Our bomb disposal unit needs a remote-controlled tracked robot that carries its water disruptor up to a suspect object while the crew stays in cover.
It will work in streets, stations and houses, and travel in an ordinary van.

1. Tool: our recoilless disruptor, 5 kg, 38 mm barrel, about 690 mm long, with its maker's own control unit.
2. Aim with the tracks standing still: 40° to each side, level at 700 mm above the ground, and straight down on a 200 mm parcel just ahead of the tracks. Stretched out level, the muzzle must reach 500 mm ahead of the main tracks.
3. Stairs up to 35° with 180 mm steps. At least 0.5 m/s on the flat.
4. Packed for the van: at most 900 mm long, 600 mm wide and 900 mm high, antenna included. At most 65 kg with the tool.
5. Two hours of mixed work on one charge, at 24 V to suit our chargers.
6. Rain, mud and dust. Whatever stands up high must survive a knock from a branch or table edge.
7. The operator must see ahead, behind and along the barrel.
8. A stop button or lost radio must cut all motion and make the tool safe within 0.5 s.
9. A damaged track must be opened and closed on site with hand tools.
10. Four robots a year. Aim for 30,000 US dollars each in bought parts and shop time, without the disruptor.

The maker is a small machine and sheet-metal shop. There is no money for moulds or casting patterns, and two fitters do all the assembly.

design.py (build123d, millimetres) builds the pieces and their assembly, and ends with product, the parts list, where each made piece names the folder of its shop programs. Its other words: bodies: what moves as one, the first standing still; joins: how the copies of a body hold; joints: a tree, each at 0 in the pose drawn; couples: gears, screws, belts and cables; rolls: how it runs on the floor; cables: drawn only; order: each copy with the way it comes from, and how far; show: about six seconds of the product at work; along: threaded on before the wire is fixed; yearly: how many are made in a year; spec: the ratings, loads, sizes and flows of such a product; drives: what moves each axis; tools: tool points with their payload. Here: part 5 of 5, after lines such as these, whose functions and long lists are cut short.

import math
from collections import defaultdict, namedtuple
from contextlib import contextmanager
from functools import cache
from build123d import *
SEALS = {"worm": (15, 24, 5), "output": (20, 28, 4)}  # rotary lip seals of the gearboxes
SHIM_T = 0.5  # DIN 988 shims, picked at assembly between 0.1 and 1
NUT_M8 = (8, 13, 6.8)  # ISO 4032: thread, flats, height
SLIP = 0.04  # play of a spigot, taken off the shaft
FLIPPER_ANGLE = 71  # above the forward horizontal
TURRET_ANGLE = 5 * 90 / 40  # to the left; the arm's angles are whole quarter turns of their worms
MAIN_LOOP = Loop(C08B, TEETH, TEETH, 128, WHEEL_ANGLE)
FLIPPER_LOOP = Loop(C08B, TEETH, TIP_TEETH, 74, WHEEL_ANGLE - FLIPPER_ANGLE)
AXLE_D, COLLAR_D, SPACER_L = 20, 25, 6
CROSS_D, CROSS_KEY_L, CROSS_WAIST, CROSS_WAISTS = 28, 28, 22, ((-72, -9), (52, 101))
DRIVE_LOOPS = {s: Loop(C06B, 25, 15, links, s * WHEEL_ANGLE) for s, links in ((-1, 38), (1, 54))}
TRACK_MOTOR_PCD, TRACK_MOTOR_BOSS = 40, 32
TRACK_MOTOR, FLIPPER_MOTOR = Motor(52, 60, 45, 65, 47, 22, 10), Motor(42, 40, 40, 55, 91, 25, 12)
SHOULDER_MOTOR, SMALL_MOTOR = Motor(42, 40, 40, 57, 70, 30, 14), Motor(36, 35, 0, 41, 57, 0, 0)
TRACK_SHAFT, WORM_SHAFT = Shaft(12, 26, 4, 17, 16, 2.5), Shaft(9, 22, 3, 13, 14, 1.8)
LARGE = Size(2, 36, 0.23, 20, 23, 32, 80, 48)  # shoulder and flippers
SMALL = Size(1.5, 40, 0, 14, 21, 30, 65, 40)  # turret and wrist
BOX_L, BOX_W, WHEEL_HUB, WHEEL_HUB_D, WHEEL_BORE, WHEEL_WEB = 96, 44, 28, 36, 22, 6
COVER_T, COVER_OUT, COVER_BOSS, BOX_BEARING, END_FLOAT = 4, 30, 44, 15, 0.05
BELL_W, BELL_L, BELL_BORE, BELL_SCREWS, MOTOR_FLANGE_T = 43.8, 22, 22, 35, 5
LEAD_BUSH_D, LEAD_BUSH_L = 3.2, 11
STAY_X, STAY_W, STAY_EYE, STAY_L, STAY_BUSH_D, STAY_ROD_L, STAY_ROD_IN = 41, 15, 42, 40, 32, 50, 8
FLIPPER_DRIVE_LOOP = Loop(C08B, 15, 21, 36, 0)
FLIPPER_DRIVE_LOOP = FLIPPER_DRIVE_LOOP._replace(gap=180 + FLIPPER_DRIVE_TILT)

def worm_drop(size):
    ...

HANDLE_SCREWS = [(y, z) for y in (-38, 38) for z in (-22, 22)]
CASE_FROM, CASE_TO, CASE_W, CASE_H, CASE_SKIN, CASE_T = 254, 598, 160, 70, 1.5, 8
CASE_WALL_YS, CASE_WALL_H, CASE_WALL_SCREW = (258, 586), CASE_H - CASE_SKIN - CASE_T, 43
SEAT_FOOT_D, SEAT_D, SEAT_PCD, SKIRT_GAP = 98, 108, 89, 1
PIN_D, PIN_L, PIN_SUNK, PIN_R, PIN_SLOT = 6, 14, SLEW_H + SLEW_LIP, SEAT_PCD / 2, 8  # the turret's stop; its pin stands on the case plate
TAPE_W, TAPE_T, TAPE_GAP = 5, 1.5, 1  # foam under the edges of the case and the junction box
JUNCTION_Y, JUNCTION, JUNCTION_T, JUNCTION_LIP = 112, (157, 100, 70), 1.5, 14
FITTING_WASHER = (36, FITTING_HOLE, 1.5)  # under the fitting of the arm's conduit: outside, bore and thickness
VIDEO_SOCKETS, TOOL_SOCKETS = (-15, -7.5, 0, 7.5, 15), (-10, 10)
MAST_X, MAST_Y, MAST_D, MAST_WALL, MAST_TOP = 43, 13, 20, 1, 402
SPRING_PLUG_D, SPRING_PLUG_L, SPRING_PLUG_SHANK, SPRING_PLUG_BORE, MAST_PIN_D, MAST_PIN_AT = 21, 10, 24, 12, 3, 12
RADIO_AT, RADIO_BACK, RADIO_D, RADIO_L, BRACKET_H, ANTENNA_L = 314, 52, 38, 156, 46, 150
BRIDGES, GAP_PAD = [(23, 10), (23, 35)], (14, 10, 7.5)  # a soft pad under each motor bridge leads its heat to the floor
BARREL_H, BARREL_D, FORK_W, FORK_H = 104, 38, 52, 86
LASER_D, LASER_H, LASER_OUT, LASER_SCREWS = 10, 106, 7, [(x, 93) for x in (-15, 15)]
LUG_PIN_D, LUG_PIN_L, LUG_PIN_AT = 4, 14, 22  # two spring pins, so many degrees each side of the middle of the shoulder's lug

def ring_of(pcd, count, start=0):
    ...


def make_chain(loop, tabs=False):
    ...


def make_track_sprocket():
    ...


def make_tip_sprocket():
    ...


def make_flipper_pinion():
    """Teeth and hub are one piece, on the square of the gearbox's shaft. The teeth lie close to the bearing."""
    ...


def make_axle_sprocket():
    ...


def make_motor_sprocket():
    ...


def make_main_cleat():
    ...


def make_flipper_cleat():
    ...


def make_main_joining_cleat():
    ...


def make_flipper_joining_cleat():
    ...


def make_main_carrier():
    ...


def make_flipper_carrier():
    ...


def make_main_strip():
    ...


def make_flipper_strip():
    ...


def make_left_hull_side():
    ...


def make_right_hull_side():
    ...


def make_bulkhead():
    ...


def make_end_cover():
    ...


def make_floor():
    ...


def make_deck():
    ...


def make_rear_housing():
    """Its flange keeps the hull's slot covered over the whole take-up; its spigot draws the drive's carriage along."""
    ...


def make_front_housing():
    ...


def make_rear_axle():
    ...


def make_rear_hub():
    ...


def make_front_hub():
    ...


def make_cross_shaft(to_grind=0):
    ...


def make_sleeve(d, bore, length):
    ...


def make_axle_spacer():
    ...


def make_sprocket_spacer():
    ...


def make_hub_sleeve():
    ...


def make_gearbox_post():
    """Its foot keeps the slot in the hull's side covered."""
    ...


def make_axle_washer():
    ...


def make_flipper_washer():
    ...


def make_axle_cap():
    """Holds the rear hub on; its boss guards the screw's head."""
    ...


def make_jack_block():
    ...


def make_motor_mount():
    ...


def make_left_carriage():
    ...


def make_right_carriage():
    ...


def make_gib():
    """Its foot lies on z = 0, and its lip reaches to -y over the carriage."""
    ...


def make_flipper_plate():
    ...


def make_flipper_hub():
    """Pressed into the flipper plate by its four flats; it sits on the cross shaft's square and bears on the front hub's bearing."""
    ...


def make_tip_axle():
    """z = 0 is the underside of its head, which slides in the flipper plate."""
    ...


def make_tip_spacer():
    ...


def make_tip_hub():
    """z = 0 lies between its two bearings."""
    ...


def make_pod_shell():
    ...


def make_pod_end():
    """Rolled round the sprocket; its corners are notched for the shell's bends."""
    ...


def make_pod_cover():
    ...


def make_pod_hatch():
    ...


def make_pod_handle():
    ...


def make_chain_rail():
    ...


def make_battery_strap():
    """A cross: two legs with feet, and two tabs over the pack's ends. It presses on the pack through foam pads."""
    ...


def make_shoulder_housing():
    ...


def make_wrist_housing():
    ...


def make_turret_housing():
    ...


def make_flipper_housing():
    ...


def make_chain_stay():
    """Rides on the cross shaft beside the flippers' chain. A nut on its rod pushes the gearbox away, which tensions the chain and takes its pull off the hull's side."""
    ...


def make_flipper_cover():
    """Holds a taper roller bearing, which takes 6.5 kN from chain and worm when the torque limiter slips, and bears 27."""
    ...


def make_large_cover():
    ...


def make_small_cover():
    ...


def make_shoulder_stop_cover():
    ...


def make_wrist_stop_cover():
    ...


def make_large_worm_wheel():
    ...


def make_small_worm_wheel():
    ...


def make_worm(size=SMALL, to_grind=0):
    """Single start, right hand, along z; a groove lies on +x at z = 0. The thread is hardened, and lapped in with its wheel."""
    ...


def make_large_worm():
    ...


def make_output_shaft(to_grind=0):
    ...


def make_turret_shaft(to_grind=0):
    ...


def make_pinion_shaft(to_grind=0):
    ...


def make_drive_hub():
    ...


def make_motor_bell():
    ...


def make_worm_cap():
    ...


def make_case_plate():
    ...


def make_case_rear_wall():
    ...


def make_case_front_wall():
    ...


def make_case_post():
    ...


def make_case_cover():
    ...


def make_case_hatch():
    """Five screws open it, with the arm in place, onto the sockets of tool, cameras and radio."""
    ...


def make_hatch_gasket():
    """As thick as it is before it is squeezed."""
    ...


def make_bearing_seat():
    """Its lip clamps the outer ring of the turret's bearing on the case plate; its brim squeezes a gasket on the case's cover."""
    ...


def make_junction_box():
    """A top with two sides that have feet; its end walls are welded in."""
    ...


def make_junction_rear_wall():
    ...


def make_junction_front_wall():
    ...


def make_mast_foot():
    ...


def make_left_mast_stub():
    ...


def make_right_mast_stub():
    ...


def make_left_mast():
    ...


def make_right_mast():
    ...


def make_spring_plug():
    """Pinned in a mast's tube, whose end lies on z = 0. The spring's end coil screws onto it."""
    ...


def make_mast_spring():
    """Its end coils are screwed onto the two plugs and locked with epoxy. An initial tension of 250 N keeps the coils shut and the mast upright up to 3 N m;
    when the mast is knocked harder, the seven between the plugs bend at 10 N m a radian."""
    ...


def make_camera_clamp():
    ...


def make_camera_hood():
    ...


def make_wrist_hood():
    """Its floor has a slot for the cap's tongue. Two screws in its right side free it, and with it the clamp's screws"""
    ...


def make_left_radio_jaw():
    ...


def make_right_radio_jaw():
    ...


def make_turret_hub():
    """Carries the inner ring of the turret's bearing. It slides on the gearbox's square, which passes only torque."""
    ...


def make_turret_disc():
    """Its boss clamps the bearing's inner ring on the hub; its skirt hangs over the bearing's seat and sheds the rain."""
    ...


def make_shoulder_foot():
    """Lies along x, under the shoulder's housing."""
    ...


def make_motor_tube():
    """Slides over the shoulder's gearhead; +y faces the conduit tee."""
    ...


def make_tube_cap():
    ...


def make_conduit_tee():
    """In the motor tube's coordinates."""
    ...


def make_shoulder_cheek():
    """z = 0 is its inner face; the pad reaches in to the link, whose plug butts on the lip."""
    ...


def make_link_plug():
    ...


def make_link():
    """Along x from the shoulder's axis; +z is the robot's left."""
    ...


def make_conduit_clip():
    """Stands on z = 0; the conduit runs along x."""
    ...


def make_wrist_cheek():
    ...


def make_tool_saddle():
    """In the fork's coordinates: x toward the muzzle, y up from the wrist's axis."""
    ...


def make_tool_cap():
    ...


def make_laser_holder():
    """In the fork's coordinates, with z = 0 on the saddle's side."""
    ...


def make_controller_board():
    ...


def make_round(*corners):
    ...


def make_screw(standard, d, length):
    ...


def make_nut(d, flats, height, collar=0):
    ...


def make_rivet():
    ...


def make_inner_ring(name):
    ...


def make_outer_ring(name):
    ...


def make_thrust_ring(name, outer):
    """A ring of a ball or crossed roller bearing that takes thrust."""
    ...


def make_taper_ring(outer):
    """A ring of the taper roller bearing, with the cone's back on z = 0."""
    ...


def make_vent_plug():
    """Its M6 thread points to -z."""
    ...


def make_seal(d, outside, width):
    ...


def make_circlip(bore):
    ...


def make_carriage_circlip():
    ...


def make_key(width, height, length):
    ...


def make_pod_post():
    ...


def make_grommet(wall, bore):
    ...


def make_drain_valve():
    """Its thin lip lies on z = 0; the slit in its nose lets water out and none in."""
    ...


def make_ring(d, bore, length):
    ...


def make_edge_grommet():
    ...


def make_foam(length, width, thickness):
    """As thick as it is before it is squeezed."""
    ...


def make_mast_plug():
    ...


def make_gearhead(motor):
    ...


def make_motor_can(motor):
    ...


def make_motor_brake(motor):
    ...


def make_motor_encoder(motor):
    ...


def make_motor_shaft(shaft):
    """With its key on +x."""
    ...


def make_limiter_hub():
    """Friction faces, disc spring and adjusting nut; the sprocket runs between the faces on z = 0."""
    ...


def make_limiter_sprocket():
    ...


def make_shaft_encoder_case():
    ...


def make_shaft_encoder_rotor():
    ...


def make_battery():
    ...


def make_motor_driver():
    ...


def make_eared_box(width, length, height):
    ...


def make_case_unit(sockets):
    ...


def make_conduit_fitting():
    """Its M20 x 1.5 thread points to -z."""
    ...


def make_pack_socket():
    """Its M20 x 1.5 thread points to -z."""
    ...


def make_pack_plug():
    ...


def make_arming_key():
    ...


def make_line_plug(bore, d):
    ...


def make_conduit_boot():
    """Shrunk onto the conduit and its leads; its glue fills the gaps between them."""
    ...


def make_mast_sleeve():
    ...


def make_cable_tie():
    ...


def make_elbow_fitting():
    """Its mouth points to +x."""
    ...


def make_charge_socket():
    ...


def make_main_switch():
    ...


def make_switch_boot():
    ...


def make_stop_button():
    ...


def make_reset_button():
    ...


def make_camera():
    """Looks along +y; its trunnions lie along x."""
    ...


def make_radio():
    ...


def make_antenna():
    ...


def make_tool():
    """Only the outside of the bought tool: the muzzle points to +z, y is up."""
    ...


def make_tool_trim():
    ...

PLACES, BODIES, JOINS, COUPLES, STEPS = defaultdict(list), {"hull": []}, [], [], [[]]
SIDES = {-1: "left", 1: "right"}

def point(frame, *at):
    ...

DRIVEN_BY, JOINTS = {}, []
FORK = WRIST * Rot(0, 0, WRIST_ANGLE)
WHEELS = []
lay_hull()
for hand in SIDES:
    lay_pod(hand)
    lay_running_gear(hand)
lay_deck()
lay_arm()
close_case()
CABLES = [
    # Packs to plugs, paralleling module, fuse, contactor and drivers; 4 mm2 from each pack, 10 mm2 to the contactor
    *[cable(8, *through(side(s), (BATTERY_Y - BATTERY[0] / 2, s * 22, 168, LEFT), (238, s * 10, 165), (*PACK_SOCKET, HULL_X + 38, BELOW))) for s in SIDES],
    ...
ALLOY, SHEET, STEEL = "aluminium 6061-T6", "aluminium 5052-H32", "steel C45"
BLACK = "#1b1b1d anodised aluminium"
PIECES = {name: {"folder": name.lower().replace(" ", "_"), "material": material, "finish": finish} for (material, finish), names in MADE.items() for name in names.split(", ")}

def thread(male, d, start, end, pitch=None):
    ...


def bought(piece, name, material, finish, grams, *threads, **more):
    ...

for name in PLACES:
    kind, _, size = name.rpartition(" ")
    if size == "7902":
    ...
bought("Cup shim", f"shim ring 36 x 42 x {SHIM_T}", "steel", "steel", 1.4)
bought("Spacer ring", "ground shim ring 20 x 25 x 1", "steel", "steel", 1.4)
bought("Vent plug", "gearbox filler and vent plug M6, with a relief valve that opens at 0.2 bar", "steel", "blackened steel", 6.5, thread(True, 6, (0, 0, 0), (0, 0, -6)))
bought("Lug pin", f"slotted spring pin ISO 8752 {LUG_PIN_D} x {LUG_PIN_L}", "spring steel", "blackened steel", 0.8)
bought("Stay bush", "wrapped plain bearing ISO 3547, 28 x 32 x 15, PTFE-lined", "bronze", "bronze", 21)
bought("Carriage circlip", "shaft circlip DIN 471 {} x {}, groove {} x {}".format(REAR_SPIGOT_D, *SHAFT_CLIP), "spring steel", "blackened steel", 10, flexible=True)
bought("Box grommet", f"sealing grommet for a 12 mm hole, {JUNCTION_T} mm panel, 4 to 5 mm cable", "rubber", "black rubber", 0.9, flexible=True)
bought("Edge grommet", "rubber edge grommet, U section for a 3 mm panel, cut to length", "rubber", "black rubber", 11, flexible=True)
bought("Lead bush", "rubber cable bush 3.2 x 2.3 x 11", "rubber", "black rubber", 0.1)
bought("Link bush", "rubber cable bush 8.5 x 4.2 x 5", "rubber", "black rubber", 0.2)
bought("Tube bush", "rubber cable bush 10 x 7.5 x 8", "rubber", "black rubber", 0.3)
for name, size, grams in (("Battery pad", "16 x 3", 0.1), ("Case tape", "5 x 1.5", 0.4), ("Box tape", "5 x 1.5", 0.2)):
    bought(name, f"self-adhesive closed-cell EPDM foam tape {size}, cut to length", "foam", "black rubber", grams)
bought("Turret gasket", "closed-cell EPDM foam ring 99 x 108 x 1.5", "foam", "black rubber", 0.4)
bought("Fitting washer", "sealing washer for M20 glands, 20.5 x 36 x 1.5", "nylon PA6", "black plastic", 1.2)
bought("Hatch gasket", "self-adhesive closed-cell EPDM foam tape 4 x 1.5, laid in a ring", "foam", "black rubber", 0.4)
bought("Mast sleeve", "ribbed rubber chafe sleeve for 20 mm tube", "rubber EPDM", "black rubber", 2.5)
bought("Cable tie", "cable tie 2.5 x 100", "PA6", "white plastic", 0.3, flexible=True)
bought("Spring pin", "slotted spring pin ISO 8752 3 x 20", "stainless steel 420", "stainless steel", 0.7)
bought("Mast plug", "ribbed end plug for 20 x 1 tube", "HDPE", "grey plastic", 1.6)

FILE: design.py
for name, standard in (("Nut M6", "ISO4032 M6"), ("Nut M8", "ISO4032 M8"), ("Lock nut M3", "ISO10511 M3"), ("Lock nut M4", "ISO10511 M4"), ("Lock nut M10", "ISO7040 M10"), ("Tapping screw", "TAPPING 2.9x13"),
                       ("Board standoff", "STANDOFF M3x10"), ("Stop pin", f"ISO2338 {PIN_D}x{PIN_L}"), ("Stay rod", f"ROD M8x{STAY_ROD_L}")):
    PIECES[name] = {"bought": standard}
for kind, name, grams in (("Track", "planetary gear motor, brushless outer rotor, 24 V 200 W 3240 rpm 0.53 N m, 26:1, with spring-applied brake and encoder", (580, 360, 130, 20, 40)),
                          ("Flipper", "planetary gear motor, brushless, 24 V 130 W 4200 rpm 0.3 N m, 16:1, with spring-applied brake and encoder", (345, 590, 90, 20, 15)),
                          ("Shoulder", "planetary gear motor, brushless, 24 V 60 W 3000 rpm 0.19 N m, 32:1, with spring-applied brake and encoder", (300, 360, 90, 20, 15)),
                          ("Small", "planetary gear motor 24 V 20 W 3000 rpm, 22:1", (150, 170, 0, 0, 15))):
    holes = [thread(False, 4, (x, y, 0), (x, y, -8)) for x, y in ring_of(TRACK_MOTOR_PCD, 4, 45) if kind == "Track"]
    for part, finish, mass in zip(("gearhead", "motor", "brake", "encoder", "motor shaft"), ("blackened steel", "zinc steel", "blackened steel", "black plastic", "steel"), grams):
        if mass:
            bought(f"{kind} {part}", name, "steel", finish, mass, *(holes if part == "gearhead" else []))
for name, loop, grams, size in (("Main chain", MAIN_LOOP, 1300, "08B-1 with K1 tabs on each outer link"), ("Flipper chain", FLIPPER_LOOP, 750, "08B-1 with K1 tabs on each outer link"),
                                ("Flipper drive chain", FLIPPER_DRIVE_LOOP, 315, "08B-1"), ("Left drive chain", DRIVE_LOOPS[-1], 143, "06B-1"), ("Right drive chain", DRIVE_LOOPS[1], 205, "06B-1")):
    bought(name, f"roller chain {size}, {loop.links} pitches, one of them a connecting link", "steel", "steel", grams)
for name, size, grams in (("Large worm wheel", LARGE, 535), ("Small worm wheel", SMALL, 310)):
    bought(name, f"throated worm wheel, module {size.module}, {size.teeth} teeth, face {size.face}, for a single-start worm of {size.worm_d} at {worm_drop(size):.1f} centres, "
                 f"CuSn12 rim on a steel hub, bore {WHEEL_BORE} with keyway", "phosphor bronze", "bronze", grams)
bought("Axle sprocket", "sprocket 06B-1, 25 teeth, bore 20 with keyway", STEEL, "blackened steel", 255)
bought("Motor sprocket", "sprocket 06B-1, 15 teeth, bore 12 with keyway and set screw", STEEL, "blackened steel", 85, thread(False, 4, (0, 12, -11), (0, 6, -11)))
LIMITER = "friction torque limiter 140 N m, bore 28, with 08B-1 sprocket, 21 teeth"
bought("Torque limiter", LIMITER, "steel", "blackened steel", 520, thread(False, 5, (0, 22, -14), (0, 14, -14)))
bought("Limiter sprocket", LIMITER, "steel", "steel", 185)
bought("Shaft encoder", "absolute hollow-shaft encoder 5 V, bore 28, with clamp ring", "aluminium", "black plastic", 50)
bought("Shaft encoder rotor", "absolute hollow-shaft encoder 5 V, bore 28, with clamp ring", "aluminium", "aluminium", 20)
bought("Joint encoder", "multi-turn absolute magnetic encoder module 5 V, RS-485, 22 mm", "FR4", "green plastic", 4)
bought("Encoder magnet", "disc magnet 6 x 3, N35SH, diametrically magnetised", "NdFeB", "nickel", 0.6)
bought("Rivet", "blind rivet 4 x 12, dome, aluminium, grip 6.5 to 8.5", "aluminium", "aluminium", 0.6, set=True)
bought("Pod post", "hexagon standoff M4 x 80, male and female, 8 across flats", "aluminium", "aluminium", 12, thread(True, 4, (0, 0, 0), (0, 0, -8)), thread(False, 4, (0, 0, 80), (0, 0, 68)))
bought("Pod handle", "recessed pull handle 90 x 60", "zinc", "chrome", 95, *[thread(False, 3, (x, y, 0), (x, y, 4)) for x, y in HANDLE_SCREWS])
bought("Battery", "lithium-ion battery pack 25.2 V 10 Ah, sealed to IP67, with protection board, thermistor and 40 A fuse", "PVC", "blue plastic", 1400)
bought("Pack socket", "panel socket M20 x 1.5, 2 poles, 60 V 40 A, IP67", "PA6", "black plastic", 14, thread(True, 20, (0, 0, 0), (0, 0, -12)), thread(True, 20, (0, 0, 14), (0, 0, 3)))
bought("Pack plug", "keyed cable plug with coupling ring, 2 poles, 60 V 40 A, IP67", "PA6", "black plastic", 18, thread(False, 20, (0, 0, 4), (0, 0, 14)))
bought("Camera plug", "in-line plug and socket, 4 poles, IP67", "brass", "nickel", 9)
bought("Wrist plug", "keyed in-line plug and socket, 12 poles, screened, IP67", "PA6", "black plastic", 10)
bought("Tool plug", "keyed in-line plug and socket, 2 poles, screened, IP67; the tool's half shorts its pins when parted", "brass", "nickel", 9)
bought("Conduit boot", "glue-lined heat-shrink breakout boot for 16 mm conduit, two outlets", "rubber", "black rubber", 3)
bought("Junction block", "plug-in terminal block, 24 ways, 30 V 8 A", "PA6", "green plastic", 30)
bought("Arming key switch", "key switch 16 mm, 30 V DC 2 A, IP65, key free only when off", "zinc", "nickel", 25, thread(True, 16, (0, 0, 0), (0, 0, -10)))
bought("Tool control unit", "the disruptor maker's sealed control unit, 24 V 12 W, with isolated RS-485 port", "aluminium", "dark grey plastic", 130)
bought("Motor driver", "dual brushless motor driver 24 V 2 x 30 A, serial, with encoder inputs", "aluminium", "dark grey plastic", 110)
bought("Contactor", "DC contactor 24 V 80 A with a second contact of 10 A, coil 24 V 3 W", "PA6", "black plastic", 150)
bought("Main fuse", "fuse holder with a 60 A bolt-down fuse and two self-resetting 10 A breakers, 32 V", "PA6", "black plastic", 55)
bought("Paralleling module", "potted paralleling module for two 24 V packs, 2 x 40 A: a MOSFET switch with soft start for each, cross current held to 2 A", "aluminium", "black plastic", 110)
bought("Drain valve", "one-way drain grommet for a 12 mm hole, 3 mm panel", "rubber EPDM", "black rubber", 0.7, flexible=True)
bought("Gap pad", "self-adhesive silicone gap pad, 6 W/mK, {} x {} x {}".format(*GAP_PAD), "silicone", "grey rubber", 3)
bought("Video encoder", "four-channel video encoder with powered camera sockets, Ethernet socket for the radio and serial port, 12 V 4 W", "aluminium", "aluminium", 90)
bought("Conduit fitting", "conduit fitting M20 x 1.5 for 16 mm corrugated conduit", "PA6", "black plastic", 9, thread(True, 20, (0, 0, 0), (0, 0, -9)))
bought("Elbow fitting", "elbow conduit fitting M20 x 1.5 for 16 mm corrugated conduit", "PA6", "black plastic", 16, thread(True, 20, (0, 0, 0), (0, 0, -9)))
bought("Lock nut M20", "gland lock nut M20 x 1.5", "PA6", "black plastic", 1.5, thread(False, 20, (0, 0, 0), (0, 0, 4)))
bought("Panel nut M16", "panel nut M16 x 1.5", "brass", "nickel", 3, thread(False, 16, (0, 0, 0), (0, 0, 3)))
bought("Stop button", "emergency stop button 16 mm, latching, 30 V DC 6 A", "PA6", "#c0281e plastic", 22, thread(True, 16, (0, 0, 0), (0, 0, -10)))
bought("Reset button", "flush push button 16 mm, normally open, 30 V DC 2 A, IP67", "PA6", "blue plastic", 9, thread(True, 16, (0, 0, 0), (0, 0, -10)))
bought("Charge socket", "circular panel socket M16, 3 poles, 30 V 7 A, with cap", "zinc", "nickel", 18, thread(True, 16, (0, 0, 0), (0, 0, -CASE_T)))
bought("Main switch", "toggle switch 24 V 15 A, M12 x 0.75 bush", "PA6", "black plastic", 22, thread(True, 12, (0, 0, 5), (0, 0, -JUNCTION_T), 0.75))
bought("Switch boot", "sealing boot with nut M12 x 0.75", "rubber EPDM", "black rubber", 3, thread(False, 12, (0, 0, 0), (0, 0, 6), 0.75))
bought("Camera", "sealed miniature video camera 12 V 1 W, 38 x 38", "aluminium", "black plastic", 70, *[thread(False, 3, (s * 27, 0, 0), (s * 18, 0, 0)) for s in SIDES])
bought("Radio", "outdoor radio 2.4 GHz, 12 V 7 W, with N connector", "ASA", "white plastic", 180, thread(True, 16, (0, 0, RADIO_L + 10), (0, 0, RADIO_L), 1.058))
bought("Antenna", "omnidirectional antenna 2.4 GHz 5 dBi, N connector", "ABS", "#d9d2c0 plastic", 60, thread(False, 16, (0, 0, 0), (0, 0, 11), 1.058))
bought("Aiming laser", "laser pointer module 5 V 1 mW, 10 x 60", "aluminium", BLACK, 14)
bought("Tool", "recoilless water disruptor, bought complete with its lead", "steel", "blackened steel", 4800)
bought("Tool trim", "recoilless water disruptor, bought complete with its lead", "stainless steel 304", "stainless steel", 100)


def copies(name, piece):
    return [place * piece for place in PLACES[name]]


def drive(joint, gearbox, rated, peak, speed, brake):
    return {"joint": joint, "by": DRIVEN_BY[gearbox], "rated": rated, "peak": peak, "speed": speed, "brake": brake}


if __name__ == "__main__":
    assembly = Compound(children=[
        *copies("Left hull side", make_left_hull_side()),  # Left hull side
        *copies("Pack socket", make_pack_socket()),  # Pack socket
        *copies("Rear housing", make_rear_housing()),  # Rear housing
        *copies("Axle spacer", make_axle_spacer()),  # Axle spacer
        *copies("Rear axle", make_rear_axle()),  # Rear axle
        *copies("Front housing", make_front_housing()),  # Front housing
        *copies("Shim 37x47", make_ring(46.9, 37, SHIM_T)),  # Shim 37x47
        *copies("Jack block", make_jack_block()),  # Jack block
        *copies("Left carriage", make_left_carriage()),  # Left carriage
        *copies("Right carriage", make_right_carriage()),  # Right carriage
        *copies("Carriage circlip", make_carriage_circlip()),  # Carriage circlip
        *copies("Gib", make_gib()),  # Gib
        *copies("Sprocket spacer", make_sprocket_spacer()),  # Sprocket spacer
        *copies("Axle sprocket", make_axle_sprocket()),  # Axle sprocket
        *copies("Axle washer", make_axle_washer()),  # Axle washer
        *copies("Motor mount", make_motor_mount()),  # Motor mount
        *copies("Track gearhead", make_gearhead(TRACK_MOTOR)),  # Track gearhead
        *copies("Track motor", make_motor_can(TRACK_MOTOR)),  # Track motor
        *copies("Track brake", make_motor_brake(TRACK_MOTOR)),  # Track brake
        *copies("Track encoder", make_motor_encoder(TRACK_MOTOR)),  # Track encoder
        *copies("Track motor shaft", make_motor_shaft(TRACK_SHAFT)),  # Track motor shaft
        *copies("Motor sprocket", make_motor_sprocket()),  # Motor sprocket
        *copies("Left drive chain", make_chain(DRIVE_LOOPS[-1])),  # Left drive chain
        *copies("Shaft encoder", make_shaft_encoder_case()),  # Shaft encoder
        *copies("Shaft encoder rotor", make_shaft_encoder_rotor()),  # Shaft encoder rotor
        *copies("Cross shaft", make_cross_shaft()),  # Cross shaft
        *copies("Torque limiter", make_limiter_hub()),  # Torque limiter
        *copies("Limiter sprocket", make_limiter_sprocket()),  # Limiter sprocket
        *copies("Right hull side", make_right_hull_side()),  # Right hull side
        *copies("Right drive chain", make_chain(DRIVE_LOOPS[1])),  # Right drive chain

        *copies("Gearbox post", make_gearbox_post()),  # Gearbox post
        *copies("Chain stay", make_chain_stay()),  # Chain stay
        *copies("Stay bush", make_sleeve(STAY_BUSH_D + 0.04, CROSS_D + 0.06, STAY_W)),  # Stay bush
        *copies("Stay rod", make_round((0, 0), (8, 0, 0.8), (8, -STAY_ROD_L, 0.8), (0, -STAY_ROD_L))),  # Stay rod
        *copies("Flipper housing", make_flipper_housing()),  # Flipper housing
        *copies("Output shaft", make_output_shaft()),  # Output shaft
        *copies("Pinion shaft", make_pinion_shaft()),  # Pinion shaft
        *copies("Turret shaft", make_turret_shaft()),  # Turret shaft
        *copies("Large worm wheel", make_large_worm_wheel()),  # Large worm wheel
        *copies("Flipper cover", make_flipper_cover()),  # Flipper cover
        *copies("Large cover", make_large_cover()),  # Large cover
        *copies("Worm", make_worm()),  # Worm
        *copies("Large worm", make_large_worm()),  # Large worm
        *copies("Encoder magnet", make_sleeve(6, 0, 3)),  # Encoder magnet
        *copies("Shim 20x28", make_ring(27.9, 20, SHIM_T)),  # Shim 20x28
        *copies("Shim 26x37", make_ring(36.9, 26, SHIM_T)),  # Shim 26x37
        *copies("Cup shim", make_ring(41.9, 36, SHIM_T)),  # Cup shim
        *copies("Spacer ring", make_ring(COLLAR_D, AXLE_D + 0.1, BOX_BEARING - WHEEL_HUB / 2)),  # Spacer ring
        *copies("Worm cap", make_worm_cap()),  # Worm cap
        *copies("Joint encoder", make_sleeve(BELL_BORE - 0.2, 0, 3.2)),  # Joint encoder
        *copies("Lead bush", make_ring(LEAD_BUSH_D - 0.05, 2.3, LEAD_BUSH_L)),  # Lead bush
        *copies("Motor bell", make_motor_bell()),  # Motor bell
        *copies("Vent plug", make_vent_plug()),  # Vent plug
        *copies("Flipper gearhead", make_gearhead(FLIPPER_MOTOR)),  # Flipper gearhead
        *copies("Flipper motor", make_motor_can(FLIPPER_MOTOR)),  # Flipper motor
        *copies("Flipper brake", make_motor_brake(FLIPPER_MOTOR)),  # Flipper brake
        *copies("Flipper encoder", make_motor_encoder(FLIPPER_MOTOR)),  # Flipper encoder
        *copies("Flipper motor shaft", make_motor_shaft(WORM_SHAFT)),  # Flipper motor shaft
        *copies("Drive hub", make_drive_hub()),  # Drive hub
        *copies("Flipper pinion", make_flipper_pinion()),  # Flipper pinion
        *copies("Flipper drive chain", make_chain(FLIPPER_DRIVE_LOOP)),  # Flipper drive chain
        *copies("Bulkhead", make_bulkhead()),  # Bulkhead
        *copies("End cover", make_end_cover()),  # End cover
        *copies("Floor", make_floor()),  # Floor
        *copies("Board standoff", make_round((3, 0), (4.2, 0), (4.2, 10), (3, 10))),  # Board standoff
        *copies("Motor driver", make_motor_driver()),  # Motor driver
        *copies("Contactor", make_eared_box(38, 42, 44)),  # Contactor
        *copies("Main fuse", make_eared_box(24, 42, 26)),  # Main fuse
        *copies("Paralleling module", make_eared_box(60, 42, 22)),  # Paralleling module
        *copies("Drain valve", make_drain_valve()),  # Drain valve
        *copies("Gap pad", make_foam(*GAP_PAD)),  # Gap pad
        *copies("Controller board", make_controller_board()),  # Controller board
        *copies("Pod shell", make_pod_shell()),  # Pod shell
        *copies("Pod end", make_pod_end()),  # Pod end
        *copies("Chain rail", make_chain_rail()),  # Chain rail
        *copies("Pod post", make_pod_post()),  # Pod post
        *copies("Battery", make_battery()),  # Battery
        *copies("Pack plug", make_pack_plug()),  # Pack plug
        *copies("Battery strap", make_battery_strap()),  # Battery strap
        *copies("Battery pad", make_foam(16, 12, 3)),  # Battery pad
        *copies("Pod cover", make_pod_cover()),  # Pod cover
        *copies("Pod hatch", make_pod_hatch()),  # Pod hatch
        *copies("Pod handle", make_pod_handle()),  # Pod handle
        *copies("Rear hub", make_rear_hub()),  # Rear hub
        *copies("Axle cap", make_axle_cap()),  # Axle cap
        *copies("Track sprocket", make_track_sprocket()),  # Track sprocket
        *copies("Front hub", make_front_hub()),  # Front hub
        *copies("Hub sleeve", make_hub_sleeve()),  # Hub sleeve
        *copies("Main chain", make_chain(MAIN_LOOP, True)),  # Main chain
        *copies("Main carrier", make_main_carrier()),  # Main carrier
        *copies("Main cleat", make_main_cleat()),  # Main cleat
        *copies("Main joining cleat", make_main_joining_cleat()),  # Main joining cleat
        *copies("Main strip", make_main_strip()),  # Main strip
        *copies("Flipper plate", make_flipper_plate()),  # Flipper plate
        *copies("Flipper hub", make_flipper_hub()),  # Flipper hub
        *copies("Flipper washer", make_flipper_washer()),  # Flipper washer
        *copies("Tip axle", make_tip_axle()),  # Tip axle
        *copies("Tip spacer", make_tip_spacer()),  # Tip spacer
        *copies("Tip hub", make_tip_hub()),  # Tip hub
        *copies("Tip sprocket", make_tip_sprocket()),  # Tip sprocket
        *copies("Flipper chain", make_chain(FLIPPER_LOOP, True)),  # Flipper chain
        *copies("Flipper carrier", make_flipper_carrier()),  # Flipper carrier
        *copies("Flipper cleat", make_flipper_cleat()),  # Flipper cleat
        *copies("Flipper joining cleat", make_flipper_joining_cleat()),  # Flipper joining cleat
        *copies("Flipper strip", make_flipper_strip()),  # Flipper strip
        *copies("Deck", make_deck()),  # Deck
        *copies("Case tape", make_foam(CASE_WALL_YS[1] - CASE_WALL_YS[0] - CASE_T, TAPE_W, TAPE_T)),  # Case tape
        *copies("Box tape", make_foam(JUNCTION[0] - 6, TAPE_W, TAPE_T)),  # Box tape
        *copies("Conduit fitting", make_conduit_fitting()),  # Conduit fitting
        *copies("Stop button", make_stop_button()),  # Stop button
        *copies("Reset button", make_reset_button()),  # Reset button
        *copies("Video encoder", make_case_unit(VIDEO_SOCKETS)),  # Video encoder
        *copies("Tool control unit", make_case_unit(TOOL_SOCKETS)),  # Tool control unit
        *copies("Junction block", make_eared_box(24, 42, 26)),  # Junction block
        *copies("Case plate", make_case_plate()),  # Case plate
        *copies("Turret housing", make_turret_housing()),  # Turret housing
        *copies("Small worm wheel", make_small_worm_wheel()),  # Small worm wheel
        *copies("Small cover", make_small_cover()),  # Small cover
        *copies("Small gearhead", make_gearhead(SMALL_MOTOR)),  # Small gearhead
        *copies("Small motor", make_motor_can(SMALL_MOTOR)),  # Small motor
        *copies("Small motor shaft", make_motor_shaft(WORM_SHAFT)),  # Small motor shaft
        *copies("Case rear wall", make_case_rear_wall()),  # Case rear wall
        *copies("Case front wall", make_case_front_wall()),  # Case front wall
        *copies("Case post", make_case_post()),  # Case post
        *copies("Charge socket", make_charge_socket()),  # Charge socket
        *copies("Case cover", make_case_cover()),  # Case cover
        *copies("Case hatch", make_case_hatch()),  # Case hatch
        *copies("Hatch gasket", make_hatch_gasket()),  # Hatch gasket
        *copies("Elbow fitting", make_elbow_fitting()),  # Elbow fitting
        *copies("Junction box", make_junction_box()),  # Junction box
        *copies("Junction rear wall", make_junction_rear_wall()),  # Junction rear wall
        *copies("Junction front wall", make_junction_front_wall()),  # Junction front wall
        *copies("Arming key switch", make_arming_key()),  # Arming key switch
        *copies("Main switch", make_main_switch()),  # Main switch
        *copies("Switch boot", make_switch_boot()),  # Switch boot
        *copies("Mast foot", make_mast_foot()),  # Mast foot
        *copies("Left mast stub", make_left_mast_stub()),  # Left mast stub
        *copies("Mast spring", make_mast_spring()),  # Mast spring
        *copies("Spring plug", make_spring_plug()),  # Spring plug
        *copies("Spring pin", make_round((1.8, 0), (MAST_PIN_D, 0, 0.55), (MAST_PIN_D, MAST_D, 0.55), (1.8, MAST_D))),  # Spring pin
        *copies("Mast sleeve", make_mast_sleeve()),  # Mast sleeve
        *copies("Cable tie", make_cable_tie()),  # Cable tie
        *copies("Camera plug", make_line_plug(4.2, 11)),  # Camera plug
        *copies("Wrist plug", make_line_plug(7.2, 14)),  # Wrist plug
        *copies("Tool plug", make_line_plug(3.2, 11)),  # Tool plug
        *copies("Left mast", make_left_mast()),  # Left mast
        *copies("Mast plug", make_mast_plug()),  # Mast plug
        *copies("Camera hood", make_camera_hood()),  # Camera hood
        *copies("Camera", make_camera()),  # Camera
        *copies("Camera clamp", make_camera_clamp()),  # Camera clamp
        *copies("Right mast stub", make_right_mast_stub()),  # Right mast stub
        *copies("Right mast", make_right_mast()),  # Right mast
        *copies("Right radio jaw", make_right_radio_jaw()),  # Right radio jaw
        *copies("Radio", make_radio()),  # Radio
        *copies("Left radio jaw", make_left_radio_jaw()),  # Left radio jaw
        *copies("Antenna", make_antenna()),  # Antenna
        *copies("Turret hub", make_turret_hub()),  # Turret hub
        *copies("Turret gasket", make_ring(SEAT_D, SEAT_FOOT_D + 1, TAPE_T)),  # Turret gasket
        *copies("Fitting washer", make_ring(*FITTING_WASHER)),  # Fitting washer
        *copies("Bearing seat", make_bearing_seat()),  # Bearing seat
        *copies("Stop pin", make_sleeve(PIN_D, 0, PIN_L)),  # Stop pin
        *copies("Turret disc", make_turret_disc()),  # Turret disc
        *copies("Shoulder housing", make_shoulder_housing()),  # Shoulder housing
        *copies("Shoulder stop cover", make_shoulder_stop_cover()),  # Shoulder stop cover
        *copies("Lug pin", make_round((2.4, 0), (LUG_PIN_D, 0, 0.6), (LUG_PIN_D, LUG_PIN_L, 0.6), (2.4, LUG_PIN_L))),  # Lug pin
        *copies("Shoulder gearhead", make_gearhead(SHOULDER_MOTOR)),  # Shoulder gearhead
        *copies("Shoulder motor", make_motor_can(SHOULDER_MOTOR)),  # Shoulder motor
        *copies("Shoulder brake", make_motor_brake(SHOULDER_MOTOR)),  # Shoulder brake
        *copies("Shoulder encoder", make_motor_encoder(SHOULDER_MOTOR)),  # Shoulder encoder
        *copies("Shoulder motor shaft", make_motor_shaft(WORM_SHAFT)),  # Shoulder motor shaft
        *copies("Shoulder foot", make_shoulder_foot()),  # Shoulder foot
        *copies("Motor tube", make_motor_tube()),  # Motor tube
        *copies("Tube cap", make_tube_cap()),  # Tube cap
        *copies("Tube bush", make_ring(9.95, 7.5, 8)),  # Tube bush
        *copies("Conduit tee", make_conduit_tee()),  # Conduit tee
        *copies("Shoulder cheek", make_shoulder_cheek()),  # Shoulder cheek
        *copies("Wrist housing", make_wrist_housing()),  # Wrist housing
        *copies("Wrist stop cover", make_wrist_stop_cover()),  # Wrist stop cover
        *copies("Link", make_link()),  # Link
        *copies("Link bush", make_ring(8.45, 4.2, 5)),  # Link bush
        *copies("Link plug", make_link_plug()),  # Link plug
        *copies("Conduit clip", make_conduit_clip()),  # Conduit clip
        *copies("Conduit boot", make_conduit_boot()),  # Conduit boot
        *copies("Wrist cheek", make_wrist_cheek()),  # Wrist cheek
        *copies("Wrist hood", make_wrist_hood()),  # Wrist hood
        *copies("Tool cap", make_tool_cap()),  # Tool cap
        *copies("Tool", make_tool()),  # Tool
        *copies("Tool trim", make_tool_trim()),  # Tool trim
        *copies("Tool saddle", make_tool_saddle()),  # Tool saddle
        *copies("Laser holder", make_laser_holder()),  # Laser holder
        *copies("Aiming laser", make_sleeve(LASER_D - SLIP, 0, 60)),  # Aiming laser
        *copies("Box grommet", make_grommet(JUNCTION_T, 5)),  # Box grommet
        *copies("Button screw M3x5", make_screw("ISO7380", 3, 5)),  # Button screw M3x5
        *copies("Button screw M3x6", make_screw("ISO7380", 3, 6)),  # Button screw M3x6
        *copies("Button screw M3x8", make_screw("ISO7380", 3, 8)),  # Button screw M3x8
        *copies("Button screw M3x10", make_screw("ISO7380", 3, 10)),  # Button screw M3x10
        *copies("Button screw M3x12", make_screw("ISO7380", 3, 12)),  # Button screw M3x12
        *copies("Button screw M3x20", make_screw("ISO7380", 3, 20)),  # Button screw M3x20
        *copies("Button screw M4x14", make_screw("ISO7380", 4, 14)),  # Button screw M4x14
        *copies("Button screw M5x10", make_screw("ISO7380", 5, 10)),  # Button screw M5x10
        *copies("Button screw M5x16", make_screw("ISO7380", 5, 16)),  # Button screw M5x16
        *copies("Button screw M5x30", make_screw("ISO7380", 5, 30)),  # Button screw M5x30
        *copies("Button screw M6x10", make_screw("ISO7380", 6, 10)),  # Button screw M6x10
        *copies("Cap screw M3x10", make_screw("ISO4762", 3, 10)),  # Cap screw M3x10
        *copies("Cap screw M3x12", make_screw("ISO4762", 3, 12)),  # Cap screw M3x12
        *copies("Cap screw M3x30", make_screw("ISO4762", 3, 30)),  # Cap screw M3x30
        *copies("Cap screw M3x35", make_screw("ISO4762", 3, 35)),  # Cap screw M3x35
        *copies("Cap screw M4x10", make_screw("ISO4762", 4, 10)),  # Cap screw M4x10
        *copies("Cap screw M4x12", make_screw("ISO4762", 4, 12)),  # Cap screw M4x12
        *copies("Cap screw M4x16", make_screw("ISO4762", 4, 16)),  # Cap screw M4x16
        *copies("Cap screw M4x20", make_screw("ISO4762", 4, 20)),  # Cap screw M4x20
        *copies("Cap screw M5x12", make_screw("ISO4762", 5, 12)),  # Cap screw M5x12
        *copies("Cap screw M5x20", make_screw("ISO4762", 5, 20)),  # Cap screw M5x20
        *copies("Cap screw M5x30", make_screw("ISO4762", 5, 30)),  # Cap screw M5x30
        *copies("Cap screw M8x16", make_screw("ISO4762", 8, 16)),  # Cap screw M8x16
        *copies("Circlip 28", make_circlip(28)),  # Circlip 28
        *copies("Circlip 42", make_circlip(42)),  # Circlip 42
        *copies("Countersunk screw M4x12", make_screw("ISO10642", 4, 12)),  # Countersunk screw M4x12
        *copies("Countersunk screw M4x16", make_screw("ISO10642", 4, 16)),  # Countersunk screw M4x16
        *copies("Countersunk screw M5x12", make_screw("ISO10642", 5, 12)),  # Countersunk screw M5x12
        *copies("Countersunk screw M5x16", make_screw("ISO10642", 5, 16)),  # Countersunk screw M5x16
        *copies("Countersunk screw M5x30", make_screw("ISO10642", 5, 30)),  # Countersunk screw M5x30
        *copies("Countersunk screw M6x16", make_screw("ISO10642", 6, 16)),  # Countersunk screw M6x16
        *copies("Edge grommet", make_edge_grommet()),  # Edge grommet
        *copies("Inner ring 6001", make_inner_ring("6001")),  # Inner ring 6001
        *copies("Inner ring 6004", make_inner_ring("6004")),  # Inner ring 6004
        *copies("Inner ring 6005", make_inner_ring("6005")),  # Inner ring 6005
        *copies("Inner ring 6904", make_thrust_ring("6904", False)),  # Inner ring 6904
        *copies("Inner ring 7902", make_thrust_ring("7902", False)),  # Inner ring 7902
        *copies("Inner ring 32004", make_taper_ring(False)),  # Inner ring 32004
        *copies("Inner ring RA6008", make_thrust_ring("RA6008", False)),  # Inner ring RA6008
        *copies("Jack bolt M4x60", make_screw("ISO4017", 4, 60)),  # Jack bolt M4x60
        *copies("Jack bolt M6x60", make_screw("ISO4017", 6, 60)),  # Jack bolt M6x60
        *copies("Key 6x6x14", make_key(6, 6, 14)),  # Key 6x6x14
        *copies("Key 6x6x20", make_key(6, 6, 20)),  # Key 6x6x20
        *copies("Key 6x6x25", make_key(6, 6, 25)),  # Key 6x6x25
        *copies("Key 8x7x28", make_key(8, 7, 28)),  # Key 8x7x28
        *copies("Lock nut M3", make_nut(3, 5.5, 2.4, 1.6)),  # Lock nut M3
        *copies("Lock nut M4", make_nut(4, 7, 3.2, 1.8)),  # Lock nut M4
        *copies("Lock nut M10", make_nut(10, 16, 8.4, 3)),  # Lock nut M10
        *copies("Lock nut M20", make_nut(20, 24, 4)),  # Lock nut M20
        *copies("Nut M6", make_nut(6, 10, 5.2)),  # Nut M6
        *copies("Nut M8", make_nut(*NUT_M8)),  # Nut M8
        *copies("Outer ring 6001", make_outer_ring("6001")),  # Outer ring 6001
        *copies("Outer ring 6004", make_outer_ring("6004")),  # Outer ring 6004
        *copies("Outer ring 6005", make_outer_ring("6005")),  # Outer ring 6005
        *copies("Outer ring 6904", make_thrust_ring("6904", True)),  # Outer ring 6904
        *copies("Outer ring 7902", make_thrust_ring("7902", True)),  # Outer ring 7902
        *copies("Outer ring 32004", make_taper_ring(True)),  # Outer ring 32004
        *copies("Outer ring RA6008", make_thrust_ring("RA6008", True)),  # Outer ring RA6008
        *copies("Panel nut M16", make_nut(16, 19, 3)),  # Panel nut M16
        *copies("Rivet", make_rivet()),  # Rivet
        *copies("Seal 15x24x5", make_seal(*SEALS["worm"])),  # Seal 15x24x5
        *copies("Seal 20x28x4", make_seal(*SEALS["output"])),  # Seal 20x28x4
        *copies("Seal 25x40x7", make_seal(25, 40, 7)),  # Seal 25x40x7
        *copies("Seal 25x42x7", make_seal(25, 42, 7)),  # Seal 25x42x7
        *copies("Set screw M3x4", make_screw("ISO4026", 3, 4)),  # Set screw M3x4
        *copies("Set screw M4x4", make_screw("ISO4026", 4, 4)),  # Set screw M4x4
        *copies("Set screw M5x8", make_screw("ISO4026", 5, 8)),  # Set screw M5x8
        *copies("Tapping screw", make_screw("TAPPING", 2.9, 13)),  # Tapping screw
    ])

product = {
    "name": "Tracked bomb disposal robot",
    "yearly": 4,
    "pieces": PIECES,
    "bodies": BODIES,
    "joins": JOINS,
    "joints": JOINTS,
    "couples": COUPLES,
    # Track, flipper and shoulder motors have brakes. Turret and wrist stand on their worms, at 4 degrees of lead, and their gearheads. Peaks are set by the drivers' current limits.
    "drives": [drive("left track", "left track", 18, 30, 450, True), drive("right track", "right track", 18, 30, 450, True),
               drive("flippers", "flipper gear", 80, 140, 30, True), drive("turret", "turret", 18, 33, 20, False),
               drive("shoulder", "shoulder", 70, 100, 15, True), drive("wrist", "wrist", 18, 33, 20, False)],
    "tools": [{"on": "Tool saddle-1", "at": point(FORK, 0, BARREL_H, 0), "payload_kg": 5}],
    "rolls": {"along": [0, 1, 0], "wheels": WHEELS},
    "cables": CABLES,
    "order": STEPS[0],
    "show": [{"move": {"roll": 400, "flippers": -FLIPPER_ANGLE}, "seconds": 2},
             {"move": {"shoulder": 120, "wrist": 115, "turret": -TURRET_ANGLE}, "seconds": 2},
             {"move": {"turret": -40, "wrist": 125}, "seconds": 1},
             {"move": {"roll": 0, "flippers": 0, "turret": 0, "shoulder": 0, "wrist": 0}, "seconds": 2}],
    "spec": {"grams": 50000, "volts": 24},
}
